**Background**

Makers of small goods sort, pack and assemble light parts by hand at narrow benches. They need a small six-axis industrial arm that works beside people's stations, in dust and occasional splashes. Several arms stand side by side or hang from a frame. We expect to build 300 a year.

**Goals**

- Payload 3 kg, gripper included, taken at the tool face.
- Reach 570 mm, from the shoulder axis to the wrist centre.
- Repeatability 0.03 mm or better.
- Travel and top speed, counted from an upright upper arm and a level forearm, with positive tipping forward and down:
  - J1: ±165°, 407°/s
  - J2: ±110°, 407°/s
  - J3: −80° to +72°, 444°/s
  - J4: ±160°, 444°/s
  - J5: ±110°, 487°/s
  - J6: ±400°, 780°/s
- Twelve free signals and four air lines at 5 bar available on the forearm, with no loose lines outside the arm.
- Every axis holds its position when power is cut.
- The arm still knows its position after 12 months without mains.

**Constraints**

- Mass at most 36 kg, so that two people can lift it into place.
- With the arm pointing straight ahead, nothing wider than 215 mm.
- Protection to IP54.
- Fits existing mounting plates, standing or hanging: four M8 threads on a 165 mm square, and two 6 mm dowels 65.5 mm ahead of the base axis and 88 mm to each side.
- Tool face to ISO 9409-1-31.5-4-M5.
- Servo drives, brake supply and safety circuit sit in an existing cabinet: 200 V three-phase motor outputs, 24 V for brakes, 5 V for encoders. All supply lines leave at the rear of the base.

**Design reasoning**

**What 3 kg does at the end of the arm**

I start with the lever. I split the reach into 265 mm of upper arm and a forearm 302 mm long whose line lies 42 mm above J3: 265 + √(302² + 42²) = 570 mm. The tool face sits 100 mm beyond the wrist centre, so the payload hangs 670 mm from J2 and alone asks 3 × 9.81 × 0.67 = 20 N m. The links and their drives add more. I estimate 62 N m at J2, 26 at J3, 3.5 at J4 and 3.7 at J5, to be confirmed on the first arm. J1 turns about the vertical and carries no weight torque; J6 carries none if the load is centred.

Repeatability settles the type of gear. At 670 mm, 0.03 mm is 9 arcseconds. A planetary gearbox with one arcminute of play would give 0.19 mm. I take strain wave reducers, each with its own crossed roller bearing. They come sealed, which also suits a hanging arm.

Taking the lesser of the reducer's rating and motor torque × ratio × 0.7, the rated torques from J1 to J6 are 63, 72, 29, 16, 5.4 and 5.4 N m. J2 is limited by its 400 W motor: 1.27 × 81 × 0.7 = 72 N m. J3 has the thinnest margin, 29 against 26. For speed, J1 needs 407/6 × 81 = 5,500 rpm at the motor and J6, the fastest, 780/6 × 50 = 6,500. The motors reach 6,600.

With the arm outstretched I estimate 3.3 kg m² about J1. Its 137 N m peak then gives 41 rad/s², or full speed in about 0.17 s before motor inertia is counted.

**Motors that do not fit in line**

The obvious joint has motor and reducer on one axis. At J2 the reducer's back face lies 76 mm from the centre plane, and the motor is 110 mm long. It would end at 186 mm, where the width limit allows 107. So J1 to J5 get toothed belts, and each motor lies folded into a link: upright in the base, across the shoulder, across the upper arm, along the elbow, across the forearm. The J6 motor is small enough to sit directly behind its reducer in the wrist.

Four belts run 1:1. J4 cannot: its driven pulley has 38 teeth, which leaves 2 mm of metal outside the hollow shaft's screws, and two such pulleys, 36.3 mm in pitch diameter, would overlap at the 30.8 mm between centres. A 24-tooth motor pulley fits and steps the speed down.

J2, J3 and J5 are forks. The reducer sits in the right cheek; in the left, a hollow steel stub carries a thin ball bearing (70, 50 and 30 mm bore), so the link is held on both sides. A wave washer takes up the play. The J2 and J5 forks leave 2.2 mm beside the link for casting scatter.

Each link is centred by a bore on its reducer's output and clocked by a 3 mm diamond pin. Friction under the screws carries the torque. At J2 the 178 N m peak puts 178/0.0385/16 = 289 N on each M4, which needs 1.9 kN of preload at a friction of 0.15. At J5, the hardest-worked M3 joint, the same sum gives 1.1 kN. Ordinary 8.8 screws give roughly twice that.

**Links as housings**

The drives weigh 11.7 kg, which leaves 24 kg for everything else. The base's barrel alone, 194 mm across with a 7 mm wall and open toward the connector box, would weigh over 3 kg in iron and weighs about 1.3 in aluminium. Milling it from solid means a 23 kg block for one base. At 300 a year, permanent steel dies for so many different housings are hard to justify. The six links and seven covers are therefore sand cast in A356, T6 treated, with 1° of draft and 2 mm of stock on machined faces. Cover walls are about 3.5 mm.

Round pieces are turned: 42CrMo4 for the stubs and for the seal track at J1, C45 for the tool flange, aluminium for pulleys and the J6 adapter. Motor plates and harness brackets are laser-cut steel.

**Fifteen lines through turning joints**

Outside hoses would snag and are ruled out, so the lines go through the joints. Fifteen pass J1 in a tube of 25 mm bore, and nine pass J4 as a 14.6 mm bundle in a bore of 16.4. At J2, J3 and J5 they use the hollow stubs. I leave off cable jackets: loose fine-stranded cores slide over one another as a joint twists. They are tied on each link and slack between. The largest small plug, 8.5 × 10 mm, passes every tube, so both harnesses are made and tested on the bench and meet at couplings in the left side of the upper arm. The user's signals and air end in a sunk plate on top of the forearm.

A lithium C cell behind the connector plate keeps the encoders counting: 8.5 Ah / 0.6 mA = 19 months. Each motor has a spring-applied brake.

**Running into the stops**

At full speed the outstretched arm carries ½ × 3.3 × 7.1² = 83 J about J1, motor inertia not counted. Behind soft buffers I put a mild steel post, 13 × 11 mm, that folds: 13 × 11²/4 × 290 MPa = 114 N m, times 0.785 rad, takes 90 J in 45°. The stop block is then replaced. Only 7 J is left for motor inertia, which counts 81² times: 0.4 kg cm² uses it up, and by mass and size the rotor and the two pulleys alone have about 0.7, or 12 J. So the post is too weak for a full-speed crash. It must be resized with rotor, pulleys, wave generator and the push of a motor still driving counted, and the shoulder's lug checked against it. J2 has a buffer on a cast pad for backward travel; forward, the arm meets the bare shoulder well past its range. J3 and J4 have dogs running in milled tracks. J5 has no buffer: the wrist meets its fork just past the range. J6 has no stop; the controller limits it.

**Putting it together**

The order runs from the base upward. Pins are pressed into the links on the bench, so no reducer bears a press. Each link is screwed to its output through an opening that is later closed. The wrist drive goes in from the front, leads first. Then the harnesses are drawn in, and the J2, J3 and J5 motors and belts follow. Motor plates slide ±1.2 mm to tension the belts; at J4, where a hand can't pull, two springs under a small cover push the plate. Belts, couplings and the J1 to J5 motors are reached by taking off covers and plates; the J6 motor comes out at the front of the wrist.

**Against the brief**

- Payload: met on static torque, by estimate; J3 has about 10% in hand. A load centred more than some 55 mm beyond the tool face would overrun J5's rating.
- Reach: 569.8 mm, because J3 stops 2° short of straight. It meets 570 only as a rounded figure.
- Repeatability: to be tested.
- Travel: met on each axis, with the others held clear. The controller must bar poses where links meet each other or the bench, such as J3 beyond +67° with J4 turned, and the wrist against the base.
- Speed: within the motors' reach, at most 6,500 of 6,600 rpm; to be tested with 3 kg, and for heat in the reducers.
- Signals and air: met, twelve and four, with air fittings rated 10 bar for the 5 asked and every line inside the arm.
- Holding without power: a brake on every motor, which at J1 to J5 holds through the belt; to be tested under load. If the belt at J2 or J3 breaks, its brake no longer holds the link and the arm can drop. A device that catches it has to be worked out before release, and isn't in the model yet.
- Position memory: met by calculation, 19 months against 12.
- Mass: met, 32 kg of the 36 allowed.
- Width: met, 195 mm at the foot, the widest place, where 215 is allowed.
- IP54: lip seals, O-rings and gaskets at the openings; to be tested.
- Mounting: met on the hole pattern; hanging at full acceleration is to be tested.
- Tool face: met on threads, centring bore, pin hole and outside. The flange is 55 mm across, too wide for a tool with a 40 mm recess, so its front 6 mm are turned to the standard's 40 mm. J6's screw heads, on their 44 mm circle, lie 0.5 mm behind that step. Their seats notch its edge 1 mm deep in eight places, which leaves 91 of its 126 mm round to centre a tool.
- Cabinet supplies and rear connections: met, with 200 V motors, 24 V brakes and 5 V encoders, all fed through the plate at the rear of the base.

Some weak spots remain. The J2 and J3 buffers absorb only slow overruns; a full-speed crash there relies on the controller's limits and the brakes. With people alongside, both need stops sized for that crash, at some cost in weight. The unjacketed lines twist more per metre than jacketed robot cable is rated for, so the harnesses are wearing parts. If an earth core breaks and a power core wears through, a link can carry 200 V; a twisting test must set when harnesses are replaced, well before either. Thick places in the upper arm's hub and the shoulder may hide small shrinkage voids, so the first castings are X-rayed.

**Stops, belt breakage and harness life still open**

The brief wants the arm beside people's stations. That need is missed so far, and it holds up the release. Still to be worked out are the energy and the motor's push that J1, J2 and J3 each bring to a stop at full speed, the stops that take them, and what the castings behind those stops must bear. The harness interval waits for its twisting test and holds up the release too, because a worn harness can put 200 V on a link. So does the device that catches the arm if the belt at J2 or J3 breaks. The model that follows has neither these stops nor that device.

design.py (build123d, millimetres) builds the pieces and their assembly, and ends with product, the parts list, where each made piece names the folder of its shop programs. Its other words: bodies: what moves as one, the first standing still; joins: how the copies of a body hold; joints: a tree, each at 0 in the pose drawn; couples: gears, screws, belts and cables; cables: drawn only; order: each copy with the way it comes from, and how far; show: about six seconds of the product at work; stands: false if it is held, hung or bolted down; mounted: what a wall, door or bench holds; yearly: how many are made in a year; spec: the ratings, loads, sizes and flows of such a product; drives: what moves each axis; tools: tool points with their payload. Part 1 of 5:

FILE: design.py
"""Six-axis table-top robot arm: 570 mm reach, 3 kg payload, belt-driven strain wave joints in cast aluminium links."""

import math
from collections import namedtuple
from functools import cache

from build123d import *


# ---------------------------------------------------------------- axes
J2_HEIGHT = 333
UPPER_ARM = 265  # J2 to J3
ELBOW_OFFSET = 42  # J3 to the J4 line
FOREARM = 302  # J3 to the wrist centre, along J4
HAND = 100  # wrist centre to the flange face
POSE_J2, POSE_J3 = -30, 11  # from the upright arm with its forearm level; positive tips forward
RANGES = {"J1": (-165, 165), "J2": (-110, 110), "J3": (-80, 72), "J4": (-160, 160), "J5": (-110, 110), "J6": (-400, 400)}

# ---------------------------------------------------------------- common sizes
DRAFT = math.tan(math.radians(1))
LEAD = 0.5  # lead-in chamfer of bores and spigots
GASKET, GASKET_GAP = 1, 0.8  # rubber sheet, and what it is squeezed to
COVER_WALL = 3.5
STOCK = 2  # what the castings carry on machined faces
PITCH = {3: 0.5, 4: 0.7, 5: 0.8, 6: 1, 8: 1, 12: 1, 16: 1.5}
CLEAR = {3: 3.4, 4: 4.5, 5: 5.5, 6: 6.6}
SUNK = {3: 6.72, 4: 8.96}  # head of an ISO 10642 screw
DOWEL, DOWEL_L, DOWEL_IN = 3, 8, 4.5  # a diamond pin, pressed this deep into each link, clocks it on its reducer
DOWEL_LAND, DOWEL_WAIST, DOWEL_GRIP = 0.8, 2.1, 0.01  # the two lands of its head, which floats 0.05 each way along the radius; its width across; interference of its shank
EDGE = 0.4  # the square edges round the castings' milled faces are broken by this much
SLIP = 0.03  # what comes off a spigot that slides into an H7 bore
GRIP, RING_GRIP = 0.03, 0.02  # interference of a pressed pin or plug, and of a bearing's outer ring in its N7 bore
CAST_GAP = 2.2  # the least room between a face as cast and what turns past it or slides in
MARK, MARK_L = 1.5, 6  # width of a zero mark, and its length down a rim

# ---------------------------------------------------------------- bought drives
# The motors are robot versions of the 40 and 60 frames, with a short shaft and a tapped flange. J1 and J4 have catalogue hollow reducers; J2 and J3 the
# high-torque gear sets of the same two sizes, on the same flanges and outputs, with a solid input; J5 a flat cup unit; J6 a size 14 set in a flange made to order.
Motor = namedtuple("Motor", "watts frame spigot pcd screw shaft shaft_l stator brake encoder socket grams")
MOTORS = {"J1": Motor(400, 60, 50, 70, 4, 14, 25, 62, 28, 20, "side", 1700), "J2": Motor(400, 60, 50, 70, 4, 14, 25, 62, 28, 20, "rear", 1700),
          "J3": Motor(200, 60, 50, 70, 4, 14, 25, 49, 28, 20, "rear", 1250), "J4": Motor(100, 40, 30, 46, 3, 8, 18, 50, 27, 18, "rear", 620),
          "J5": Motor(100, 40, 30, 46, 3, 8, 18, 50, 27, 18, "rear", 620), "J6": Motor(50, 40, 30, 46, 3, 8, 18, 42, 27, 18, "leads", 500)}
MOTOR_SPIGOT_L, MOTOR_THREAD = 2.5, 7
KEY, KEY_PROUD, FLAT = 5, 2, 0.5  # key of a 14 shaft to DIN 6885, flat of an 8 shaft
# z = 0 is the flange's face on the input side; out_z is the output face, in_z the end of the input
Reducer = namedtuple("Reducer", "kind size ratio rated od flange pcd n screw cover_d cover out_d out_z out_pcd out_n in_d in_z bore grams")
REDUCERS = {"J1": Reducer("hollow", 25, 80, 63, 110, 10, 102, 12, 4, 85, 7, 85, 24, 77, 16, 42, -31.5, 29, 1440),
            "J2": Reducer("high-torque", 25, 80, 82, 110, 10, 102, 12, 4, 85, 6, 85, 38, 77, 16, 14, -21, 0, 1660),
            "J3": Reducer("high-torque", 17, 80, 29, 80, 8, 74, 12, 3, 60, 7, 60, 30, 54, 16, 14, -19, 0, 750),
            "J4": Reducer("hollow", 17, 50, 16, 80, 8, 74, 12, 3, 60, 7, 60, 30, 54, 16, 32, -26.5, 19, 630),
            "J5": Reducer("flat cup", 14, 80, 5.4, 55, 8, 49, 8, 3, 36, 1.5, 31, 23.5, 25, 8, 8, -9.5, 0, 350),
            "J6": Reducer("compact", 14, 50, 5.4, 64, 12, 57, 8, 3, 36, 2, 50, 25.5, 44, 8, 16, -7.2, 0, 450)}
J5_NOSE = (42.5, 18.5)  # the fixed ring of the cup unit's bearing, which is its pilot: diameter and end
FLEXSPLINE_OUT = ("J5", "J6")  # at the other joints the rigid ring is the output
INPUT_PCD = {"J1": 35.5, "J4": 25.5}  # six M3 in the end of a hollow input shaft
PAIR_ANGLE = 15  # the J6 screws stand in pairs about the cross axes
Tooth = namedtuple("Tooth", "name pitch width back land outline depth mouth root_r face flange rim")
HTD5 = Tooth("HTD 5M", 5, 9, 1.17, 0.57, ((0.58, 1.94), (1.07, 1.61), (1.44, 0.97), (1.8, 0)), 2.16, 3.25, 1.5, 10.6, 1.2, 2.5)
HTD3 = Tooth("HTD 3M", 3, 6, 0.8, 0.38, ((0.35, 1.15), (0.65, 0.94), (0.88, 0.55), (1.1, 0)), 1.28, 2, 0.9, 7.3, 1, 2)
Belt = namedtuple("Belt", "tooth driver driven teeth centres stand")  # stand: motor face to the belt's middle
BELTS = {"J1": Belt(HTD5, 32, 32, 64, 80, 12), "J2": Belt(HTD5, 24, 24, 66, 105, 16), "J3": Belt(HTD5, 24, 24, 72, 120, 18),
         "J4": Belt(HTD3, 24, 38, 52, 30.77, 10.7), "J5": Belt(HTD3, 30, 30, 90, 90, 13.5)}
BELT_SLIDE = 1.2  # each way, in the slots of a motor plate
MOTOR_FLANGES = {"J1": 2, "J2": 2, "J3": 2, "J4": 1, "J5": 2}  # of each motor's pulley; that of J4 slides into its hanging belt
# the far side of a fork: ball bearing, lip seal and hollow stub; ledge is the bore of the outer ring's shoulder, face the cheek's seat, edge the inner link's side
Stub = namedtuple("Stub", "bearing d od width ledge neck seal_od seal pilot bore flange_d flange pcd n face edge grams")
STUBS = {"J2": Stub("6814", 70, 90, 10, 86, 75, 90, 7, 91, 62, 108, 5, 100, 8, 59, 50, 140), "J3": Stub("6810", 50, 65, 7, 61, 55, 65, 5, 66, 43, 81, 4, 74, 8, 55, 46, 52),
         "J5": Stub("6706", 30, 37, 4, 35, 35, 42, 4, 43, 25, 58, 3, 51, 4, 43, 35, 8)}
CORD, GLAND = 1, (1.4, 0.75)  # O-rings of the reducers and stubs, and width and depth of their grooves
FLANGE_RINGS = {"J2": 90, "J3": 64, "J4": 64}  # bore of the O-ring under a reducer's flange
PILOT_RINGS = {"J5 pilot": (J5_NOSE[0], 11), "J6 pilot": (REDUCERS["J6"].od, 2), "J6 cap": (REDUCERS["J6"].od, 6)}  # O-rings round a housing: diameter and place
OUTPUT_RINGS = ("J2", "J3", "J4", "J5")
STUB_PLAY = 0.3  # in its bore, so that a stub centres itself on its bearing before it is screwed tight
# a wave washer lies between each stub's shoulder and the inner ring, which slides on the stub
WAVES = {"J2": (7, 0.6), "J3": (5, 0.6), "J5": (3, 0.4)}  # waves, and thickness of the strip
WAVE_BAND, WAVE_ROOM, WAVE_FREE, WAVE_PRESS = (0.2, 4), 1.6, 2.5, 0.15  # bore and outside over the journal; fitted and free height; how far it is drawn into each seat

# ---------------------------------------------------------------- base
FOOT, FOOT_TOP, FOOT_R, FOOT_FILLET = 195, 15.5, 14, 6
FOOT_HOLES, FOOT_HOLE, FOOT_SPOT, FOOT_SPOT_Z = 165, 9, 18, 13
FOOT_DOWELS, FOOT_SIDE_HOLES = (65.5, 88), (61.5, 9.5)
RELIEF_W, RELIEF_R, RELIEF_Z = 84, 92.5, 4  # between the four pads
BARREL_R, BARREL_WALL, DECK_Z, DECK = 97, 7, 163.5, 7.5
BOX_X, BOX_W, BOX_Z, BOX_WALL, BOX_FILLET = -174, 122, (8, 156), 5.5, 8
SUMP_X, SUMP_W = -122, 83  # room for the J1 motor under the box
HATCH_R, HATCH_X, HATCH_W = 82, -113, 66  # opening in the underside
J1_SEAT, J1_RING_R, J1_RING_Z = 142, 62, 135
J1_SEAL, J1_GUSSET = (100, 120, 7), (10, 14)  # the gusset carries the reducer's cup past the seal's bore
J1_MOTOR_Z = 114.5
PANEL, PANEL_T, PANEL_FRAME, PANEL_WINDOW = (114, 136), 4, 10, (94, 116)  # connector plate
PANEL_Z = 84
BOTTOM_T, BOTTOM_SCREW_R = 2.5, 86.5  # plate and gasket lie inside the relief, so that the robot stands on its pads
STOP_X, STOP, STOP_Z, STOP_SCREW_AT = -117, (32, 34), (143, 170), (-126, 10)
# The post that catches the shoulder's lug stands free down to its root in the base. In a crash it folds over there at 114 N m, which is 7 kN on a lug
# that bears 12, and takes 90 J by 45 degrees
STOP_POST, STOP_POST_Z, STOP_SLOT = (13, 11), (150, 180), 5
BUFFER = (STOP_POST[0], (STOP[1] - STOP_POST[1]) / 2, 23)  # on each side of it, for slow knocks
GUARD_T, GUARD_X, GUARD_Y, GUARD_Z = 1.5, (-115, -71), (34.3, 46), (110, 149)  # sheet round the J1 motor's pulley: rear and seat, side and end of its flanges
GUARD_SCREW_AT, GUARD_FLANGE, GUARD_NOTCH = (41, 134), 14, (46, 135.5)  # the notch clears the pad under the stop
GUARD_LEG_X, GUARD_LEG_W = -98, 16  # the harness is tied to this leg
J1_MARKS = (180, 90)  # the zero, and a quarter turn

# ---------------------------------------------------------------- shoulder
SEAM_Z = DECK_Z + 1
CHEEK_R, CHEEK_FOOT, CHEEK_Y, CHEEK_BEVEL, CHEEK_EDGE = 66, 72, STUBS["J2"].edge + CAST_GAP, 7.5, 3
CONE = ((BARREL_R, 178), (73, 219), (64, 266))  # radius and height of the body between the cheeks
CONE_BLEND = ((200, 0.8), (209, 3), (219, 5), (232, 6), (265, 6))  # height and radius of the blend from that body into each cheek
SADDLE_Z, SADDLE_FRONT, SADDLE_FLAT, SADDLE_SIDE, SADDLE_SLOPE = 264, 49, 22, 11, 0.55
SADDLE_REAR = ((-46, SADDLE_Z), (-56, 236), (-82, 206), (-100, 188))  # clears the arm at the end of its travel
REAR_STOP = (30, (-54, 247.5), (-60.3, 234.5))  # width and face of the pad for the J2 buffer
J2_BUFFER = (28, 13, 3)  # across, high and thick; the arm meets it just past its travel
LUG_X, LUG_W, LUG_Z, LUG_NOSE = 115, 14, (SEAM_Z + 1, 179, 186), 2
STOP_SEAT, STOP_SEAT_Z, STOP_SEAT_HOLES = (30, 17), 251, 16
CAP_D, CAP_T, CAP_SEAT, CAP_BORE, CAP_PLUG = 91, 4.3, 2, 85, 2.6
RIGHT_SEAM, LEFT_SEAM, RIGHT_LAND = -76.5, 64, 58
J1_SPIGOT_Z, J1_WEB_Z = 157.5, 174  # the spigot ends 1.5 over the heads of the reducer's screws
SLEEVE_BORE, SLEEVE_BOND, SLEEVE_LEAD = 94, 0.1, 0.8  # the hard track of the J1 seal, bonded on the spigot
J2_SEAT, J2_TRAY, J2_TRAY_W = -60, -66, 87
J2_MOTOR_Z = J2_HEIGHT - BELTS["J2"].centres
SHOULDER_ROOM = (66, J1_WEB_Z + STOCK, 260)  # width, floor and roof round the J2 motor
RIGHT_SCREWS = [(0, J2_HEIGHT + 59.5), *((x, z) for x in (-48, 48) for z in (179.5, 285))]
LEFT_SCREWS = [(0, J2_HEIGHT + 60), *((x, z) for s in (-1, 1) for x, z in ((s * 61, 181), (s * 61, 284)))]
RIGHT_SCREW_Y, LEFT_SCREW_Y = -80, 68.5

# ---------------------------------------------------------------- upper arm
HUB_R, HUB_Y = 64.5, STUBS["J2"].edge
POD_LEAN = 13  # the pods' lower end lies this many degrees behind the arm's line, seen from J3
POD_LOW = (-BELTS["J3"].centres * math.sin(math.radians(POD_LEAN)), UPPER_ARM - BELTS["J3"].centres * math.cos(math.radians(POD_LEAN)))
POD_R, POD_FRONT_R, POD_REAR_R = (53, 50.7), 200, 300  # lower and upper end; hollow front and full back
POD_Y, POD_BEVEL, POD_SEAM, POD_RIM = 48.5, (5, 10), 68, 9.7
CROSS_R, CROSS_FILLET = 50.5, 7
WAIST_Y, WAIST_BEVEL = 46, (9, 11, 4)  # bevel across, at the front and at the back
WAIST_FRONT = ((45, 43), (17.5, 68), (29, 109), (27.5, 140), (17, 166))
WAIST_REAR = ((-70, 160), (-80, 131), (-76, 103), (-42, 66), (-45, 42))
POD_COVER = ((87, 4.5), (94, 11.5))  # height and inset where the bevel starts and ends
POD_CROWN, POD_SCREW_Y, POD_SCREW_INSET = 420, 74, 5.7
POD_SCREW_ANGLES = ((0, 78, 152), (-2, -90, 178))  # round the upper and the lower end
NOTCH_W = 11
J3_SEAT, J3_TRAY, J3_WAY = -56, -59, (64.5, 67)  # the reducer sits in a pilot in the tray's floor; way for the motor
# The J3 stop is a steel dog that comes through the right pod from the belt tray, with a buffer at each end
DOG_R, DOG_FACES, DOG_REACH, DOG_CORNER = (45, 58), (-128, -96), 11, 4.2  # radii; where the buffers' faces stand about J3; how far it reaches into the fork
DOG_FLANGE, DOG_FLANGE_T, DOG_SCREW_ANGLE, DOG_PLAY = ((41.5, 61.5), 33), 3, 27, 0.1  # radii and half angle of its flange
DOG_BUFFER = (11, 3, 9.5)  # across, thick and high

# ---------------------------------------------------------------- elbow
TUBE_R, TUBE_WALL, ELBOW_FRONT, ELBOW_REAR, ELBOW_END = 45.5, 5.5, 134, -48, -58
KNUCKLE, KNUCKLE_Y, KNUCKLE_NOSE = (50, 37.5), STUBS["J3"].edge, (53, 3)  # half axes of the underside
CHIN_Y, CHIN_FLAT = (36, 28.5), 20  # half widths at the back and the front, and of the underside
CHIN = ((36, -18.5), (74, -12.1), (93, -6.2), (118, -5.5), (131, 0))
CHIN_BEVEL = 11
BACK_Y, BACK_Z, BACK_RIDGE = 42, (-20, 72), 24
BACK_WINDOW, BACK_STEP_Z, BACK_LOW_Y = (66, -13, 66), 33, 35.5  # below the step, the cover and its window are narrower and the J3 dog passes them
BACK_SCREWS = [(s * y, z) for s in (-1, 1) for y, z in ((30, -9), (37.3, 59))]
ELBOW_LUG_R, ELBOW_LUG_W = 58, 9
ELBOW_LUGS = ((-11, -25), (152, 138))  # first and last angle as cast, of the forward lug and of the rear one
J3_TRACK, J3_TRACK_DEEP = ((43.5, 62), (-210, -23)), 9.5  # milled for the dog; its ends are the faces of the two lugs
ELBOW_SEAM = (118, 1, 0.4)  # place, width and depth of the line round the tube
LID_X, LID, LID_Z, LID_WALL = 75, (64, 44), 80, 6  # flush cover over the J4 belt, and its seat
LID_WINDOW, LID_SCREWS = (64, 96, 36), [(LID_X + x, 0) for x in (-26, 26)]
# two springs under that cover push the loose J4 motor plate down with 25 N each, which gives 29 N in each span of the belt
BELT_SPRING, BELT_SPRING_Y, BELT_SPRING_HOLE = {"wire": 0.8, "outer": 6, "active_coils": 12, "free_length": 32}, 15, 6.5
SPRING_TONGUE = (3, 4)  # width and height of the plate's tongue in each spring
FIN, FIN_Z, FIN_EYE = (8, 12), 56, 6  # in the rear window, for the harness tie
J4_SEAT, J4_WALL, J4_MOTOR_X, J4_RING_D = 116, 8, 57, 83
J4_SEAL = (60, 68, 5)
J4_DOG, J4_DOG_H, J4_BUFFER = ((33.7, (J4_RING_D - SLIP) / 2), 7), 7.5, (6.5, 3, 6)  # stop at the bottom of the seal ring: radii and half angle, height; a buffer on each side
ZERO_HOLE, ZERO_HOLE_X, NECK_HOLE_X = (4, 2), 127, 147  # a setting gauge spans the two at the zero of J4

# ---------------------------------------------------------------- forearm
NECK = ((35, 135.5), (35, 140), (40, 141), (42, 143), (42, 156))  # radius and place
FOREARM_REAR, FOREARM_Z, FOREARM_TAPER, TIP_R = 152, 44, 262, 39.5
NECK_LUG = (13, 41)  # width as cast and height of the lug that meets the J4 stop
J4_TRACK, J4_TRACK_X = ((32.5, 45), 6.5), 142  # milled round the neck for that stop: radii, and half the angle that is left as the lug; floor
FOREARM_SEAM, FOREARM_RIM, FORK_Y, FORK_X = 54, 9, STUBS["J5"].edge + CAST_GAP, 243
FORK_BEVEL = (3, 8)
FOREARM_COVER = ((61, 1), (68, 7.5))  # height and inset where the bevel starts and ends
FOREARM_CROWN, FOREARM_SCREW_Y = 650, 58.5
FOREARM_SCREWS = [(FOREARM + 34.6, 0), *((x, z) for x in (160, 256) for z in (-39.2, 39.2))]
J4_WEB_X, J5_SEAT, J5_WAY = 153, -STUBS["J5"].face, (47.5, 45)
FORK_SEAT, FORK_PLATE, FORK_HOLE = 240, (68, 78), 62
FORK_SCREWS = [(y, z) for y in (-27, 27) for z in (-31, 31)]
USER_X, USER_PLATE, USER_Z, USER_WINDOW = 207, (52, 78, 7), 34, (36, 68)  # sunk plate for the tool's lines
USER_SCREWS = [(USER_X + x, y) for x in (-22, 22) for y in (-31, 31)]
USER_AIR_Y, USER_SOCKET_AT, USER_SOCKET_D = (-27, -14, 14, 27), (USER_X + 6, 0), 16

# ---------------------------------------------------------------- wrist
WRIST_R, WRIST_Y, WRIST_Z, NOSE_R = 36, STUBS["J5"].edge, 38, 34.5
NOSE_CONE = ((37, -8), (41, 8), (41, 44), (NOSE_R, 61))  # radius and place
NOSE_SEAM, NOSE_FRONT = 65, 84
J6_SEAT, ADAPTER_T = 51, 10  # the wrist's bore centres both the adapter and the reducer's flange
NOSE_SET_X, NOSE_SET_L, NOSE_SET_SUNK = 70.6, 3, 0.1  # two set screws, above and below, hold the nose cap in dimples of that flange
WRIST_TAIL, WRIST_ROOM = (-45, 56), (-39, 45)  # end and width round the J6 motor
WRIST_HOLES, WRIST_MARK = (48, 14), (41, 50)
J6_SEAL = (50, 62, 5)
FLANGE_D, FLANGE_T = 55, 15.5
TOOL_BOSS = (40, 6)  # the front of the flange, which a tool's recess fits over: diameter and length
FLANGE_PCD, FLANGE_BORE, FLANGE_BORE_L, FLANGE_PIN = 31.5, 20, 6, 5  # ISO 9409-1-31.5-4-M5

# ---------------------------------------------------------------- small pieces
CABLE_TUBES = {"J1": (28, 25, 83, 48, 38), "J4": (18, 16.4, 104, 36, 27)}  # outside, bore, length, flange, screw circle; each ends well past its pulley's screws
TUBE_FLANGE, SPOUT = 3, 8  # the J4 tube runs on past its flange as a half shell, to which the harness is tied
PLATE_T = {"J1": 4, "J2": 4, "J3": 4, "J4": 3, "J5": 3}
# screws of the motor plates: along the belt from the motor, and to each side
PLATE_SCREWS = {"J1": ((18, 34), 38), "J2": ((-20, 20), 38), "J3": ((-9, 9), 36.5), "J4": ((34, 44), 26), "J5": ((-12, 12), 26.5)}
PULL_HOLE = 4  # two in a motor plate, where a spring balance sets the belt's tension
BAR, BAR_HOLES, BAR_SPACER = (44, 10, 2), 36, 3  # harness bar; it stands on spacers, so that a tie passes under it
POD_HOLDS, POD_PLATE_W = (-12, 28, 68), (31, 50)  # along the left pod: lower hold, couplings and upper hold; widths of the plate that carries them
POD_PLATE_AT = 44  # its two sunk screws, which go into the wall of the cross barrel
POD_STACKS, POD_BYPASS = (-11.5, 11), -24  # across that plate: the two stacks of couplings, and the J4 lines beside them
J6_LEADS_Z, J6_COUPLINGS_X, LEAD_PLATE_W = -26.5, 205, 13  # in the forearm's left tray, under the J5 motor
TAPE, TAPE_SQUEEZE, TIE_SLOT = (10, 1), 0.2, (2.5, 5)  # sleeve of silicone tape round a bundle, and how far its tie is drawn into it
# P-clip that holds the harness in the base
P_CLIP_NYLON_D = 18  # diameter of the cable or bundle that it holds
P_CLIP_NYLON_W = 12  # width of the band
P_CLIP_NYLON_T = 1.4  # thickness of the band
P_CLIP_NYLON_BEND = 1  # inner radius of the upper leg's bend
P_CLIP_NYLON_HOLE = 5.3  # screw hole
P_CLIP_NYLON_HX = 17.0  # from the cable's axis to the screw
P_CLIP_NYLON_END = 23.0  # from the cable's axis to the legs' end
CLIP_AT, CLIP_POST, CLIP_SEAT = (0, 61), (50, 8), J1_RING_Z + 1.5  # it hangs on a standoff: length and stud
WRIST_POST, WRIST_POST_AT = (20, 5), (0, -5.3)  # standoff on the J6 motor, beside its leads
J6_LEADS, LEAD_GROOVE = 2.2, (9, 1.8)  # they leave the motor this far to each side, and lie in a groove of the wrist while it slides in
TIE = (3.6, 1.1)
BOARD, BOARD_HOLES, BOARD_AT, BOARD_STAND, BOARD_HEADER = (90, 38), (82, 30), (0, 121), 7, (-37, -7.5)
POWER_AT, ENCODER_AT = (22, 68), (-22, 68)
SOCKET_FLANGE, SOCKET_HOLES, SOCKET_BODY = 35, 27, 28
SIGNAL_AT, EARTH_AT = (0, 95), (36, 95)
AIR_AT = [(y, 38) for y in (-33, -11, 11, 33)]
BULKHEAD_HOLE, BULKHEAD_COLLAR = 12.3, 19


# ================================================================ drawing aids
WAYS = {"X": Vector(1, 0, 0), "Y": Vector(0, 1, 0), "Z": Vector(0, 0, 1)}
SIDES = (("-Y", -1), ("+Y", 1))
CUT, KEEP = Mode.SUBTRACT, Mode.INTERSECT


def way(side):
    return WAYS[side[1]] * (1 if side[0] == "+" else -1)


def level(axis, h):
    """The plane square to an axis at h. Its sketches read (y, z), (x, z) or (x, y)."""
    return {"X": Plane.YZ.offset(h), "Y": Plane.XZ.offset(-h), "Z": Plane.XY.offset(h)}[axis]


def point(axis, h, at):
    return Vector({"X": (h, *at), "Y": (at[0], h, at[1]), "Z": (*at, h)}[axis])


def seat(side, h, at=(0, 0)):
    """A place on a face, with z out of that face."""
    return Location(Plane(point(side[1], h, at), WAYS["Y" if side[1] == "X" else "X"], way(side)))


def polar(r, angle, centre=(0, 0)):
    return centre[0] + r * math.cos(math.radians(angle)), centre[1] + r * math.sin(math.radians(angle))


def ring(pcd, n, centre=(0, 0)):
    """A bolt circle that straddles the axes."""
    return [polar(pcd / 2, (k + 0.5) * 360 / n, centre) for k in range(n)]


def pairs(pcd):
    return [polar(pcd / 2, quarter + s * PAIR_ANGLE) for quarter in (0, 90, 180, 270) for s in (-1, 1)]


def corners(w, h, centre=(0, 0)):
    return [(centre[0] + a * w / 2, centre[1] + b * h / 2) for a in (-1, 1) for b in (-1, 1)]


def disc(d, *at):
    with BuildSketch() as sketch:
        with Locations(*(at or [(0, 0)])):
            Circle(d / 2)
    return sketch.sketch


def slab(w, h, r=0, at=(0, 0)):
    with BuildSketch() as sketch:
        with Locations(at):
            RectangleRounded(w, h, r) if r else Rectangle(w, h)
    return sketch.sketch


def span(u0, u1, v0, v1, r=0):
    return slab(u1 - u0, v1 - v0, r, ((u0 + u1) / 2, (v0 + v1) / 2))


def stroke(width, start, end):
    with BuildSketch() as sketch:
        with Locations(((start[0] + end[0]) / 2, (start[1] + end[1]) / 2)):
            SlotCenterToCenter(math.dist(start, end), width, rotation=math.degrees(math.atan2(end[1] - start[1], end[0] - start[0])))
    return sketch.sketch


def figure(*points):
    """A closed outline; a third number rounds that corner."""
    area = sum(a[0] * b[1] - a[1] * b[0] for a, b in zip(points, points[1:] + points[:1]))
    with BuildSketch() as sketch:
        Polygon(*(p[:2] for p in (points if area > 0 else points[::-1])), align=None)
        for p in points:
            if len(p) > 2 and p[2]:
                fillet(sketch.vertices().sort_by_distance((*p[:2], 0))[0], p[2])
    return sketch.sketch


def band(radii, first, last, corner=0, centre=(0, 0)):
    """Part of a ring, between two angles."""
    inner, outer = ([polar(r, a, centre) for a in (first, (first + last) / 2, last)] for r in radii)
    with BuildSketch() as sketch:
        with BuildLine():
            ThreePointArc(*outer)
            Line(outer[2], inner[2])
            ThreePointArc(*inner[::-1])
            Line(inner[0], outer[0])
        make_face()
        if corner:
            fillet(sketch.vertices(), corner)
    return sketch.sketch


def mirrored(*half):
    """An outline that is alike on both sides of its upright axis."""
    return figure(*half, *((-p[0], *p[1:]) for p in half[::-1] if p[0]))


def merged(*sketches, less=(), blend=0):
    """Sketches as one; blend rounds the corners where they meet."""
    with BuildSketch() as sketch:
        add(sketches)
        for hole in less:
            add(hole, mode=CUT)
        if blend:
            wire = sketch.face().outer_wire()
            edges = wire.order_edges()
            kinks = [a @ 1 for a, b in zip(edges, edges[1:] + edges[:1]) if (a % 1).dot(b % 0) < 0.98]
            fillet([sketch.vertices().sort_by_distance(p)[0] for p in kinks], blend)
    return sketch.sketch


def pad(sketch, axis, start, end, mode=Mode.ADD):
    extrude(level(axis, start) * sketch, abs(end - start), dir=WAYS[axis] * math.copysign(1, end - start), mode=mode)


def taper(axis, *sections, mode=Mode.ADD):
    loft([level(axis, h) * sketch for h, sketch in sections], ruled=True, mode=mode)


def drafted(outline, axis, half, mode=Mode.ADD):
    """A body that leans in by the draft on both sides of the parting; outline takes the inset."""
    taper(axis, (-half, outline(half * DRAFT)), (0, outline(0)), (half, outline(half * DRAFT)), mode=mode)


def spin(profile, axis="Z", at=(0, 0), mode=Mode.ADD):
    """Revolves (radius, place) points about an axis."""
    radial = WAYS["Z" if axis == "X" else "X"]
    revolve(Plane(point(axis, 0, at), radial, radial.cross(WAYS[axis])) * figure(*profile), Axis(point(axis, 0, at), WAYS[axis]), mode=mode)


# A machined feature, cut from one side, from top to floor. size is a diameter, a thread or a sketch; a mark runs between its two places.
Cut = namedtuple("Cut", "name kind side top floor size at", defaults=[((0, 0),)])


def hole_profile(cut):
    """Radius and depth of a round feature."""
    deep, r = abs(cut.top - cut.floor), cut.size / 2
    if cut.kind == "bore":
        return [(r + LEAD, 0), (r, LEAD), (r, deep)]
    if cut.kind == "tap":
        core, drilled = r - PITCH[cut.size] / 2, deep + 2 * PITCH[cut.size]
        return [(r, 0), (r, deep), (core, deep), (core, drilled)]
    if cut.kind == "pin":
        return [(r, 0), (r, deep), (r - 0.1, deep), (r - 0.1, deep + 0.6)]
    if cut.kind == "sink":
        r = CLEAR[cut.size] / 2
        return [(SUNK[cut.size] / 2, 0), (r, SUNK[cut.size] / 2 - r), (r, deep)]
    return [(r, 0), (r, deep)]


def machine(cuts):
    for cut in cuts:
        if cut.kind in ("pocket", "mark"):
            pad(stroke(cut.size, *cut.at) if cut.kind == "mark" else cut.size, cut.side[1], cut.top, cut.floor, CUT)
            continue
        steps = hole_profile(cut)
        tool = Solid.revolve(Face(Wire.make_polygon([(0, 0, 0), *((r, 0, -z) for r, z in steps), (0, 0, -steps[-1][1])])), 360, Axis.Z)
        add([tool.moved(seat(cut.side, cut.top, at)) for at in cut.at], mode=CUT)


def rim_mark(name, side, top, r, angle, centre=(0, 0)):
    """A zero mark down a rim of this radius, from the face beside it."""
    return Cut(name, "mark", side, top, top + (MARK_L if side[0] == "-" else -MARK_L), MARK, [polar(r + k, angle, centre) for k in (2, -0.2)])


def reducer_seat(joint, side, h, floor, centre, kind="tap through"):
    r = REDUCERS[joint]
    return Cut(f"{joint} reducer threads", kind, side, h, floor, r.screw, ring(r.pcd, r.n, centre))


def output_web(joint, side, h, through, centre=(0, 0)):
    """Screw holes and dowel hole where a link sits on a reducer's output."""
    r = REDUCERS[joint]
    return [Cut(f"{joint} output screw holes", "drill", side, h, through, CLEAR[r.screw], ring(r.out_pcd, r.out_n, centre)),
            Cut(f"{joint} dowel hole", "ream", side, h, through, DOWEL - DOWEL_GRIP, [polar(r.out_pcd / 2, 0, centre)])]


def bearing_seat(joint, web):
    """Seat of the seal, the bearing's N7 bore with the shoulder that it is pressed against, and the way through to the output screws."""
    s = STUBS[joint]
    floor, step = s.edge - s.seal - WAVE_ROOM - s.width, s.edge - s.seal * (s.seal_od > s.od)
    return [*[Cut(f"{joint} seal bore", "bore", "+Y", s.edge, step, s.seal_od)] * (s.seal_od > s.od), Cut(f"{joint} bearing bore", "bore", "+Y", step, floor, s.od - RING_GRIP),
            Cut(f"{joint} screw seat", "recess", "+Y", floor, web, s.ledge)]


def stub_seat(joint, through, centre):
    s = STUBS[joint]
    return [Cut(f"{joint} O-ring seat", "recess", "+Y", s.face, s.face - GLAND[1], s.pilot + 3.6 * CORD, [centre]),
            Cut(f"{joint} stub bore", "bore", "+Y", s.face - GLAND[1], through, s.pilot, [centre]),
            Cut(f"{joint} stub threads", "tap through", "+Y", s.face, through, 3, ring(s.pcd, s.n, centre))]


def plate_screws(joint, motor, angle):
    """Where a motor plate's screws stand, for a belt that leaves the motor at this angle."""
    along, across = PLATE_SCREWS[joint]
    return [polar(s * across, angle + 90, polar(a, angle, motor)) for a in along for s in (-1, 1)]


def bar_screws(centre, angle=0):
    return [polar(s * BAR_HOLES / 2, angle, centre) for s in (-1, 1)]


# ================================================================ base
J1_MOTOR = (-BELTS["J1"].centres, 0)
J1_PLATE_Z = J1_MOTOR_Z + PLATE_T["J1"]
BOTTOM_SCREWS = [*(polar(BOTTOM_SCREW_R, s * a) for a in (25, 80, 135) for s in (-1, 1)), *((HATCH_X - 4.5, s * 22) for s in (-1, 1))]
PANEL_SCREWS = [(y, PANEL_Z + z) for y in (-51.5, 51.5) for z in (-58, 0, 58)]
STOP_SCREWS = [(STOP_SCREW_AT[0], s * STOP_SCREW_AT[1]) for s in (-1, 1)]
GUARD_SCREWS = [(s * GUARD_SCREW_AT[0], GUARD_SCREW_AT[1]) for s in (-1, 1)]


def hatch(inset=0):
    return merged(disc(2 * (HATCH_R - inset)), span(HATCH_X + inset, 0, inset - HATCH_W / 2, HATCH_W / 2 - inset, 5))


@cache
def base_body(stock=0):
    half = BOX_W / 2
    foot = FOOT / 2 + 0.3
    meet = -math.sqrt(BARREL_R ** 2 - half ** 2)
    with BuildPart() as body:
        spin([(0, -5), (BARREL_R + 8, -5), (BARREL_R + 8, FOOT_TOP - 2), (BARREL_R, FOOT_TOP + 1, FOOT_FILLET), (BARREL_R, DECK_Z + 5), (0, DECK_Z + 5)])
        drafted(lambda s: span(-FOOT, FOOT, -5, FOOT_TOP + 0.8 - s), "Y", FOOT / 2)
        side = [(foot - FOOT / 2 * DRAFT, -FOOT / 2, FOOT_R), (foot, 0), (foot - FOOT / 2 * DRAFT, FOOT / 2, FOOT_R)]
        pad(figure(*side, *((-p[0], *p[1:]) for p in side[::-1])), "Z", -5, DECK_Z + 5, KEEP)
        drafted(lambda s: span(BOX_X - STOCK - 1 + s, -40, BOX_Z[0] - 0.5 + s, BOX_Z[1] + 0.5 - s), "Y", half)
        for s in (-1, 1):  # blends between box and barrel
            centre = (-math.sqrt((BARREL_R + BOX_FILLET) ** 2 - (half + BOX_FILLET) ** 2), s * (half + BOX_FILLET))
            touch = tuple(v * (BARREL_R - 0.3) / (BARREL_R + BOX_FILLET) for v in centre)
            blend = merged(figure((centre[0], s * (half - 2)), (meet + 8, s * (half - 2)), touch, centre), less=[disc(2 * BOX_FILLET + 0.2, centre)])
            pad(blend, "Z", BOX_Z[0] + 1, BOX_Z[1] - 2.2)
        drafted(lambda s: span(SUMP_X + s - 0.7, -60, -5, BOX_Z[0] + 2), "Y", SUMP_W / 2)
        if stock:
            drafted(lambda s: span(-2 * FOOT, FOOT, s - stock - 1.5, DECK_Z + stock + 1.5 - s), "Y", FOOT / 2 + 1, KEEP)
        else:
            pad(span(BOX_X, FOOT, -FOOT, FOOT), "Z", 0, DECK_Z, KEEP)
    return body.part


@cache
def base_room(stock=0):
    r, roof = BARREL_R - BARREL_WALL, DECK_Z - DECK
    with BuildPart() as room:
        spin([(0, FOOT_TOP), (r, FOOT_TOP, 4), (r, roof, 4), (J1_RING_R + J1_GUSSET[0], roof, 8), (J1_RING_R, roof - J1_GUSSET[1], 8), (J1_RING_R, J1_RING_Z), (0, J1_RING_Z)])
        pad(span(BOX_WALL - BOX_W / 2, BOX_W / 2 - BOX_WALL, FOOT_TOP + 1, BOX_Z[1] - BOX_WALL, 4), "X", BOX_X + PANEL_FRAME, 1.5 - J1_RING_R - J1_GUSSET[0])
        pad(slab(*PANEL_WINDOW, 6, (0, PANEL_Z)), "X", BOX_X - 5, BOX_X + PANEL_FRAME + 1)
        pad(hatch(), "Z", -5, FOOT_TOP + 3)
        pad(slab(STOP[0] + 9, STOP[1] + 9, 6, (STOP_X, 0)), "Z", STOP_Z[0] - 6, DECK_Z, CUT)  # pad under the stop, and bosses for its screws
        pad(disc(15, *STOP_SCREWS), "Z", STOP_Z[0] - 18, DECK_Z, CUT)
        pad(disc(14, CLIP_AT), "Z", J1_RING_Z - 0.5, DECK_Z, CUT)  # boss for the harness clip
        (near, far), y = PLATE_SCREWS["J1"]
        for s in (-1, 1):  # legs for the motor plate
            leg = lambda grow: slab(far - near + 12 + grow, 12 + grow, 5.9, (J1_MOTOR[0] + (near + far) / 2, s * y))
            pad(leg(0), "Z", J1_PLATE_Z - stock, DECK_Z, CUT)
            pad(span(GUARD_X[1], GUARD_X[1] + 12, *sorted((s * (y - 6), s * (GUARD_Y[1] + 2))), 2), "Z", GUARD_SCREW_AT[1] - GUARD_FLANGE / 2 - 1, DECK_Z, CUT)  # seat for the belt guard
    return room.part


BASE_CUTS = [
    Cut("relief between the pads", "pocket", "-Z", 0, RELIEF_Z, merged(disc(2 * RELIEF_R), span(-140, 120, -RELIEF_W / 2, RELIEF_W / 2), slab(RELIEF_W, 240))),
    Cut("bottom plate threads", "tap", "-Z", RELIEF_Z, RELIEF_Z + 7, 3, BOTTOM_SCREWS),
    Cut("bolt holes", "drill", "-Z", 0, FOOT_TOP + 4, FOOT_HOLE, corners(FOOT_HOLES, FOOT_HOLES)),
    Cut("dowel holes", "ream", "-Z", 0, FOOT_TOP + 4, 6, [(FOOT_DOWELS[0], s * FOOT_DOWELS[1]) for s in (-1, 1)]),
    Cut("J1 motor plate threads", "tap", "-Z", J1_PLATE_Z, J1_PLATE_Z + 8, 4, plate_screws("J1", J1_MOTOR, 0)),
    Cut("clip seat", "spot", "-Z", J1_RING_Z - 0.5, CLIP_SEAT, 11, [CLIP_AT]),
    Cut("clip thread", "tap", "-Z", CLIP_SEAT, CLIP_SEAT + CLIP_POST[1] + 1.5, 5, [CLIP_AT]),
    Cut("J1 seal bore", "bore", "+Z", DECK_Z, DECK_Z - J1_SEAL[2], J1_SEAL[1]),
    Cut("J1 reducer seat", "recess", "+Z", DECK_Z - J1_SEAL[2], J1_SEAT, REDUCERS["J1"].od + 1),
    Cut("J1 reducer pilot", "bore", "+Z", J1_SEAT, J1_RING_Z, REDUCERS["J1"].cover_d),
    reducer_seat("J1", "+Z", J1_SEAT, J1_RING_Z, (0, 0)),
    Cut("stop seat", "pocket", "+Z", BOX_Z[1] + 1, STOP_Z[0], slab(STOP[0] + 0.4, STOP[1] + 0.4, 4.5, (STOP_X, 0))),
    Cut("stop threads", "tap", "+Z", STOP_Z[0], STOP_Z[0] - 12, 6, STOP_SCREWS),
    *(rim_mark("J1 mark", "+Z", DECK_Z, BARREL_R, angle) for angle in J1_MARKS),
    Cut("bolt seats", "spot", "+Z", FOOT_TOP + 4, FOOT_SPOT_Z, FOOT_SPOT, corners(FOOT_HOLES, FOOT_HOLES)),
    Cut("connector plate threads", "tap", "-X", BOX_X, BOX_X + 6.5, 4, PANEL_SCREWS),
    Cut("belt guard threads", "tap", "-X", GUARD_X[1], GUARD_X[1] + 8, 4, GUARD_SCREWS),
    *(Cut("earth and fence threads", "tap", side, s * FOOT / 2, s * (FOOT / 2 - 5), 4, [(k * FOOT_SIDE_HOLES[0], FOOT_SIDE_HOLES[1]) for k in (-1, 1)]) for side, s in SIDES),
]


def make_base():
    with BuildPart() as base:
        add(base_body())
        add(base_room(), mode=CUT)
        machine(BASE_CUTS)
    return base.part


STOP_FRONT, STOP_HEAD_Z = STOP_X + STOP[0] / 2, STOP_Z[1] - 7
POST_X = STOP_FRONT - STOP_POST[0]


STOP_CUTS = [Cut("step", "pocket", "+Z", STOP_POST_Z[1], STOP_Z[1], span(STOP_X - STOP[0] / 2 - 6, POST_X - 1, -STOP[1] / 2 - 6, STOP[1] / 2 + 6, 5.5)),
             Cut("screw holes", "drill", "+Z", STOP_Z[1], STOP_Z[0], CLEAR[6], STOP_SCREWS), Cut("head seats", "spot", "+Z", STOP_Z[1], STOP_HEAD_Z, 11, STOP_SCREWS),
             Cut("flanks of the post", "pocket", "+X", STOP_FRONT, POST_X - STOP_SLOT,
                 merged(*(span(*sorted((s * STOP_POST[1] / 2, s * (STOP[1] / 2 + 4))), STOP_POST_Z[0], STOP_POST_Z[1] + 4, 3.2) for s in (-1, 1)))),
             Cut("slot behind the post", "mark", "+Y", STOP_POST[1] / 2 + 3, -STOP_POST[1] / 2 - 3, STOP_SLOT, [(POST_X - STOP_SLOT / 2, z) for z in (STOP_POST_Z[1] + 4, STOP_POST_Z[0] + 3)])]


def stop_outline():
    return slab(*STOP, 4.5, (STOP_X, 0))


def make_stop_block():
    with BuildPart() as block:
        pad(stop_outline(), "Z", STOP_Z[0], STOP_POST_Z[1])
        machine(STOP_CUTS)
    return block.part


# ================================================================ shoulder
J2_AT, J2_MOTOR = (0, J2_HEIGHT), (0, J2_MOTOR_Z)
SHOULDER_BAR = (0, 270)
SPIGOT_D = SLEEVE_BORE - SLEEVE_BOND
STOP_SEAT_X = SADDLE_FRONT + (SADDLE_Z - STOP_SEAT_Z) * SADDLE_SLOPE


def cheek_outline(inset=0, bottom=SEAM_Z - 30):
    r, lean = CHEEK_R - inset, math.atan2(CHEEK_FOOT - CHEEK_R, J2_HEIGHT - SEAM_Z)
    x, z = polar(r, math.degrees(lean), J2_AT)
    foot = x + (z - bottom) * math.tan(lean)
    with BuildSketch() as sketch:
        with BuildLine():
            Polyline((-x, z), (-foot, bottom), (foot, bottom), (x, z))
            ThreePointArc((x, z), (0, J2_HEIGHT + r), (-x, z))
        make_face()
    return sketch.sketch


@cache
def cheek(inset=0):
    """The left cheek with its cover: the barrel carried upward, cut to the side outline and bevelled."""
    r = BARREL_R - inset
    with BuildPart() as body:
        extrude(level("Y", CHEEK_Y - 6) * cheek_outline(inset), r, dir=WAYS["Y"], taper=1)
        pad(disc(2 * r, (0, 0)).rotate(Axis.Z, -90), "Z", SEAM_Z - 20, 2 * J2_HEIGHT, KEEP)
        round_face = body.faces().filter_by(GeomType.CYLINDER).sort_by(SortBy.AREA)[-1]
        chamfer([e for e in round_face.edges() if e.center().Z > SEAM_Z], CHEEK_BEVEL)
    return body.part


CONE_PROFILE = [(0, SEAM_Z - 20), (BARREL_R, SEAM_Z - 20), (*CONE[0], 30), (*CONE[1], 70), CONE[2], (0, CONE[2][1])]


def cone_blend(z, radius):
    """Section of the blend at this height, in front on the left; its arc dips a little into both walls."""
    r, y = figure(*CONE_PROFILE).face().intersect(span(0, FOOT, z, z + 0.01).face())[0].bounding_box().max.X - 0.3, CHEEK_Y + CHEEK_R * DRAFT + 0.1
    centre = (math.sqrt((r + radius) ** 2 - (y - radius) ** 2), y - radius)
    touch = tuple(v * (r - 2) / (r + radius) for v in centre)
    return merged(figure(centre, (centre[0], y + 1.5), (math.sqrt((r - 3) ** 2 - y ** 2), y + 1.5), touch), less=[disc(2 * radius, centre)])


@cache
def shoulder_skin():
    """Shoulder and both covers as one body, open-ended below."""
    reach = CHEEK_FOOT + 10
    gap = [(-reach, CHEEK_Y + reach * DRAFT), (0, CHEEK_Y), (reach, CHEEK_Y + reach * DRAFT)]
    with BuildPart() as left:
        add(cheek())
        pad(figure(*gap, (reach, 0), (-reach, 0)), "Z", 0, 2 * J2_HEIGHT, CUT)
        taper("Y", *((y, merged(span(-120, 120, SEAM_Z - 25, 420), less=[cheek_outline(s, SEAM_Z - 22)])) for y, s in ((CHEEK_Y, CHEEK_EDGE + 1.5), (CHEEK_Y + CHEEK_EDGE + 2.5, -1))), mode=CUT)
    wide, low = CHEEK_Y + CHEEK_EDGE + 3, 200
    plan = lambda x: figure((-120, -wide), (x - SADDLE_SIDE, -wide), (x, -SADDLE_FLAT), (x, SADDLE_FLAT), (x - SADDLE_SIDE, wide), (-120, wide))
    with BuildPart() as saddle:
        spin(CONE_PROFILE)
        with BuildPart():
            taper("Z", *((z, cone_blend(z, radius)) for z, radius in CONE_BLEND))
            mirror(about=Plane.XZ)
            mirror(about=Plane.YZ)
        with BuildPart(mode=CUT):
            pad(span(0, 150, -wide - 1, wide + 1), "Z", low, SADDLE_Z + 3)
            taper("Z", *((z, plan(SADDLE_FRONT + (SADDLE_Z - z) * SADDLE_SLOPE)) for z in (low - 1, SADDLE_Z + 4)), mode=CUT)
        roof = [(60, SADDLE_Z + 0.4 - 60 * DRAFT), (0, SADDLE_Z + 0.4), (SADDLE_REAR[0][0], SADDLE_Z + 0.4 + SADDLE_REAR[0][0] * DRAFT)]
        pad(figure(*roof, *SADDLE_REAR[1:], (-100, 300), (60, 300)), "Y", -wide - 1, wide + 1, CUT)
    with BuildPart() as skin:
        add([left.part, mirror(left.part, Plane.XZ, mode=Mode.PRIVATE), saddle.part])
    return skin.part


@cache
def shoulder_body(stock=0):
    extra = stock + bool(stock) * 1.5
    with BuildPart() as body:
        add(shoulder_skin())
        limits = lambda s: span(RIGHT_SEAM - extra + s, LEFT_SEAM + extra - s, SEAM_Z - extra + s, 2 * J2_HEIGHT)
        drafted(limits, "X", BARREL_R + 1, KEEP) if stock else pad(limits(0), "X", -FOOT, FOOT, KEEP)
        r = SPIGOT_D / 2
        if stock:
            spin([(0, SEAM_Z), (r + stock, SEAM_Z), (r + stock, J1_SPIGOT_Z - stock), (0, J1_SPIGOT_Z - stock - 1)])
        else:
            spin([(0, SEAM_Z), (r, SEAM_Z), (r, J1_SPIGOT_Z + LEAD), (r - LEAD, J1_SPIGOT_Z), (0, J1_SPIGOT_Z)])
        lug = lambda x, top, nose=0: span(-LUG_W / 2 + (x - 90) * DRAFT + nose, LUG_W / 2 - (x - 90) * DRAFT - nose, LUG_Z[0] + (x - 90) * DRAFT, top - nose)
        taper("X", (80, lug(80, LUG_Z[2])), (LUG_X - 12, lug(LUG_X - 12, LUG_Z[2] - 1)), (LUG_X - LUG_NOSE, lug(LUG_X - LUG_NOSE, LUG_Z[1] + 1)), (LUG_X, lug(LUG_X, LUG_Z[1] + 1, LUG_NOSE / 2)))
        width, high, low = REAR_STOP
        with BuildPart():
            taper("X", *((x, span(s - width / 2, width / 2 - s, low[1] + s - 8, high[1] + 4 - s)) for x, s in ((SADDLE_REAR[0][0] - 1, 0), (low[0] - 1, 0.7))))
            pad(figure((SADDLE_REAR[0][0], high[1] + 4), high, low, (low[0], low[1] - 10), (SADDLE_REAR[0][0], low[1] - 10)), "Y", -width, width, KEEP)
        with BuildPart(mode=CUT):  # seat for a J2 stop pad
            pad(slab(*STOP_SEAT, 5, (0, STOP_SEAT_Z)), "X", 0, 100)
            pad(figure(*((STOP_SEAT_X - 2 + k * SADDLE_SLOPE, STOP_SEAT_Z - k) for k in (-20, 20)), (100, STOP_SEAT_Z - 20), (100, STOP_SEAT_Z + 20)), "Y", -20, 20, KEEP)
    return body.part

@cache
def shoulder_room():
    width, floor, roof = SHOULDER_ROOM
    wall = 8
    with BuildPart() as room:
        spin([(0, floor), (CONE[0][0] - wall - 2, floor, 4), (CONE[1][0] - wall - 2, CONE[1][1]), (CAP_BORE / 2 - 3, roof - 6), (0, roof - 6)])
        pad(figure(*((x + wall + 1, z - 3) for x, z in SADDLE_REAR), (-91, floor - 5), (100, floor - 5), (100, roof)), "Y", -46, 46, KEEP)
        pad(span(-width / 2, width / 2, J2_MOTOR_Z - 33, roof, 5), "Y", RIGHT_SEAM - 5, 0)
        pad(span(-width / 2, width / 2, floor, roof, 5), "Y", -20, LEFT_SEAM + 5)
        pad(disc(CAP_BORE - 2 * STOCK), "Z", floor + 1, SADDLE_Z + 2)
    return room.part


def j2_tray(inset=0):
    return span(inset - J2_TRAY_W / 2, J2_TRAY_W / 2 - inset, J2_MOTOR_Z - 42 + inset, J2_HEIGHT, 9 - inset)


J1_OUT = J1_SEAT + REDUCERS["J1"].out_z
SHOULDER_CUTS = [
    Cut("J1 output pilot", "bore", "-Z", J1_SPIGOT_Z, J1_OUT, REDUCERS["J1"].out_d),
    Cut("cable tube bore", "bore", "-Z", J1_OUT, J1_WEB_Z + 3, CABLE_TUBES["J1"][0]),
    *output_web("J1", "-Z", J1_OUT, J1_WEB_Z),
    Cut("cable tube threads", "tap through", "-Z", J1_OUT, J1_WEB_Z, 3, ring(CABLE_TUBES["J1"][4], 4)),
    rim_mark("J1 zero mark", "-Z", SEAM_Z, BARREL_R, J1_MARKS[0]),
    Cut("J2 zero mark", "mark", "+X", CHEEK_R + 1, CHEEK_R - 1, MARK, [(-CHEEK_Y - k, J2_HEIGHT) for k in (1, 11)]),
    Cut("J1 screw seat", "deep", "+Z", SADDLE_Z + 2, J1_WEB_Z, CAP_BORE),
    Cut("cap seat", "deep", "+Z", SADDLE_Z + 2, SADDLE_Z - CAP_SEAT, CAP_D + 0.6),
    Cut("J2 belt tray", "pocket", "-Y", RIGHT_SEAM, J2_TRAY, j2_tray()),
    Cut("J2 reducer bore", "bore", "-Y", RIGHT_SEAM, J2_SEAT, REDUCERS["J2"].od, [J2_AT]),
    Cut("J2 output way", "recess", "-Y", J2_SEAT, -CHEEK_Y, REDUCERS["J2"].out_d + 2, [J2_AT]),
    reducer_seat("J2", "-Y", J2_SEAT, -CHEEK_Y, J2_AT),
    Cut("J2 motor plate threads", "tap", "-Y", J2_TRAY, J2_TRAY + 7.5, 4, plate_screws("J2", J2_MOTOR, 90)),
    Cut("right cover threads", "tap", "-Y", RIGHT_SEAM, RIGHT_SEAM + 8.5, 4, RIGHT_SCREWS),
    Cut("J2 stub seat", "recess", "+Y", LEFT_SEAM, STUBS["J2"].face, STUBS["J2"].flange_d + 1, [J2_AT]),
    *stub_seat("J2", CHEEK_Y, J2_AT),
    Cut("left cover threads", "tap", "+Y", LEFT_SEAM, LEFT_SEAM - 7, 4, LEFT_SCREWS),
    Cut("harness bar threads", "tap", "+Y", LEFT_SEAM, LEFT_SEAM - 6, 3, bar_screws(SHOULDER_BAR)),
]
# slanted holes: mouth, way in, diameter, depth, thread
SLOPE_IN = Vector(-1, 0, -SADDLE_SLOPE).normalized()
SHOULDER_SLANTS = [(Vector(STOP_SEAT_X - 2, y, STOP_SEAT_Z), SLOPE_IN, 2.5, 6, 3) for y in (-STOP_SEAT_HOLES / 2, STOP_SEAT_HOLES / 2)]


def slanted(holes):
    for mouth, inward, d, deep, thread in holes:
        steps = [((thread or d) / 2, -2), ((thread or d) / 2, deep - 1.5), (d / 2, deep - 1.5), (d / 2, deep - 0.3 * d), (0, deep)] if thread else [(d / 2, -2), (d / 2, deep - 0.3 * d), (0, deep)]
        revolve(Plane(mouth, WAYS["Y"], WAYS["Y"].cross(inward)) * figure((0, -2), *steps), Axis(mouth, inward), mode=CUT)


def make_shoulder():
    with BuildPart() as shoulder:
        add(shoulder_body())
        add(shoulder_room(), mode=CUT)
        machine(SHOULDER_CUTS)
        slanted(SHOULDER_SLANTS)
    return shoulder.part


def notches(screws, centres, width=NOTCH_W):
    """Pockets for the screw heads of a cover, open away from the given centres."""
    with BuildSketch() as sketch:
        for at, centre in zip(screws, centres):
            angle = math.degrees(math.atan2(at[1] - centre[1], at[0] - centre[0]))
            with Locations(polar(7, angle, at)):
                SlotCenterToCenter(14, width, rotation=angle)
    return sketch.sketch


def cover(body, room, cuts):
    with BuildPart() as shell:
        add(body)
        add(room, mode=CUT)
        machine(cuts)
    return shell.part


def shoulder_cover_land(s, inset, start):
    """Keeps what lies over the cover's seat. The left cover has s = 1; the right one, s = -1, is drawn on the left and mirrored."""
    rim, half = (LEFT_SEAM, FOOT) if s > 0 else (-RIGHT_SEAM, RIGHT_LAND)
    land = lambda lean: span(inset + lean - half, half - inset - lean, SEAM_Z + inset + lean, 420)
    taper("Y", *((y, land((y - rim - GASKET_GAP) * DRAFT)) for y in (rim + GASKET_GAP - start, BARREL_R + 1)), mode=KEEP)


@cache
def shoulder_cover_body(s, stock=0):
    with BuildPart() as body:
        add(cheek())
        if s > 0:
            spin(CONE_PROFILE)
        shoulder_cover_land(s, 0, stock)
        if s < 0:
            mirror(about=Plane.XZ, mode=Mode.REPLACE)
    return body.part


@cache
def shoulder_cover_room(s):
    wall = COVER_WALL + 0.5
    with BuildPart() as room:
        add(cheek(wall))
        shoulder_cover_land(s, wall + 2 * (s < 0), 6)
        for at in LEFT_SCREWS if s > 0 else RIGHT_SCREWS:
            spin([(0, LEFT_SEAM - 8), (7.6, LEFT_SEAM - 8), (8.6, BARREL_R), (0, BARREL_R)], "Y", at, CUT)
        if s < 0:
            mirror(about=Plane.XZ, mode=Mode.REPLACE)
    return room.part


RIGHT_COVER_CUTS = [Cut("head pockets", "pocket", "-Y", -BARREL_R, RIGHT_SCREW_Y, notches(RIGHT_SCREWS[:1], [J2_AT], 9.5)),
                    Cut("head seats", "spot", "-Y", -BARREL_R, RIGHT_SCREW_Y, 9.5, RIGHT_SCREWS[1:]), Cut("screw holes", "drill", "-Y", RIGHT_SCREW_Y, RIGHT_SEAM, CLEAR[4], RIGHT_SCREWS)]
LEFT_COVER_CUTS = [Cut("head pockets", "pocket", "+Y", BARREL_R, LEFT_SCREW_Y, notches(LEFT_SCREWS, [J2_AT, *((0, z) for _, z in LEFT_SCREWS[1:])], 10)),
                   Cut("screw holes", "drill", "+Y", LEFT_SCREW_Y, LEFT_SEAM, CLEAR[4], LEFT_SCREWS)]


def make_right_shoulder_cover():
    return cover(shoulder_cover_body(-1), shoulder_cover_room(-1), RIGHT_COVER_CUTS)


def make_left_shoulder_cover():
    return cover(shoulder_cover_body(1), shoulder_cover_room(1), LEFT_COVER_CUTS)


# ================================================================ upper arm
J3_AT = (0, UPPER_ARM)
POD_ENDS = (POD_LOW, J3_AT)
POD_CENTRES = [J3_AT] * 3 + [POD_LOW] * 3
POD_SCREWS = [polar(r - POD_SCREW_INSET, a, c) for c, r, angles in zip(POD_ENDS[::-1], POD_R[::-1], POD_SCREW_ANGLES) for a in angles]
POD_BAR = polar(POD_PLATE_AT, 90 - POD_LEAN, POD_LOW)
J2_OUT = J2_SEAT - REDUCERS["J2"].flange + REDUCERS["J2"].out_z
J2_WEB = J2_OUT + 8
DOG_ANGLE, DOG_HALF = sum(DOG_FACES) / 2, (DOG_FACES[1] - DOG_FACES[0]) / 2
DOG_END = DOG_HALF + math.degrees(DOG_CORNER / DOG_R[0])  # half the angle of its slot, which the buffers pass through
DOG_SCREWS = [polar(sum(DOG_R) / 2, DOG_ANGLE + s * DOG_SCREW_ANGLE, J3_AT) for s in (-1, 1)]


def pod_outline(inset=0):
    """A kidney: two round ends joined by a hollow front and a full back."""
    low, high = (Vector(p) for p in POD_ENDS)
    along, length = (high - low).normalized(), (high - low).length
    ahead = Vector(along.Y, -along.X)
    sides = []
    for radius, s in ((POD_FRONT_R, 1), (POD_REAR_R, -1)):
        a, b = (radius + s * r for r in POD_R)
        u = (a * a - b * b + length * length) / (2 * length)
        centre = low + along * u + ahead * math.sqrt(a * a - u * u)
        sides.append([centre + (p - centre).normalized() * (radius + s * inset) for p in (low, (low + high) / 2, high)])
    front, back = sides
    with BuildSketch() as sketch:
        with BuildLine():
            ThreePointArc(*front)
            ThreePointArc(front[2], high + along * (POD_R[1] - inset), back[2])
            ThreePointArc(*back[::-1])
            ThreePointArc(back[0], low - along * (POD_R[0] - inset), front[0])
        make_face()
    return sketch.sketch


def waist_outline(front=0, rear=0):
    rounds = (0, 22, 25, 25, 0, 0, 25, 30, 25, 0)
    points = [(x - front, z) for x, z in WAIST_FRONT] + [(x + rear, z) for x, z in WAIST_REAR]
    return figure(*((*p, r) for p, r in zip(points, rounds)))


def sector(r0, r1, a0, a1, centre=(0, 0)):
    return figure(polar(r0, a0, centre), polar(r1, a0, centre), polar(r1, a1, centre), polar(r0, a1, centre))


@cache
def pod_gap():
    """The room between the pods, with their inner bevels and the blends of the cross barrel."""
    inset, high = POD_BEVEL
    with BuildPart() as gap:
        pad(span(-110, 80, POD_LOW[1] - 14, 340), "Y", -POD_Y - high - 2, POD_Y + high + 2)
        for s in (-1, 1):
            taper("Y", (s * POD_Y, pod_outline(inset + 1)), (s * (POD_Y + high + 2), pod_outline(0)), mode=CUT)
        spin([(0, -70), (CROSS_R, -70), (CROSS_R, 70), (0, 70)], "Y", POD_LOW, CUT)
        with BuildPart(mode=CUT):
            spin([(CROSS_R - 3, -POD_SEAM), (CROSS_R + 20, -POD_SEAM), (CROSS_R + CROSS_FILLET + 1, -POD_Y - 1), (CROSS_R + 0.2, CROSS_FILLET - POD_Y, 16), (CROSS_R - 1, CROSS_FILLET + 16 - POD_Y)], "Y", POD_LOW)
            pad(pod_outline(-2), "Y", -70, 70, KEEP)
            mirror(about=Plane.XZ)
    return gap.part


@cache
def upper_arm_body(stock=0):
    across, front, rear = WAIST_BEVEL
    flat = WAIST_Y - across
    with BuildPart() as body:
        drafted(pod_outline, "Y", POD_SEAM + stock)
        add(pod_gap(), mode=CUT)
        half = [(flat, waist_outline(flat * DRAFT, 2 * flat * DRAFT)), (WAIST_Y, waist_outline(front, rear))]
        taper("Y", *((-y, s) for y, s in half[::-1]), (0, waist_outline()), *half)
        with BuildPart():  # blends from the waist's sides to the pods
            spin([(POD_R[0] - 4, WAIST_Y - 3), (POD_R[0] + 9, WAIST_Y - 3), (POD_R[0] + 9, WAIST_Y - 0.8), (POD_R[0] - 0.3, WAIST_Y + 0.8, 7), (POD_R[0] - 2, WAIST_Y + 11), (POD_R[0] - 4, WAIST_Y + 11)], "Y", POD_LOW)
            pad(merged(waist_outline(front + 0.5, rear + 0.5), less=[span(-100, 100, POD_LOW[1] - 16, 200)]), "Y", 0, POD_SEAM, KEEP)
            mirror(about=Plane.XZ)
        edge = HUB_Y + stock
        spin([(0, -edge), (HUB_R - edge * DRAFT, -edge), (HUB_R, 0), (HUB_R - edge * DRAFT, edge), (0, edge)], "Y")
    return body.part
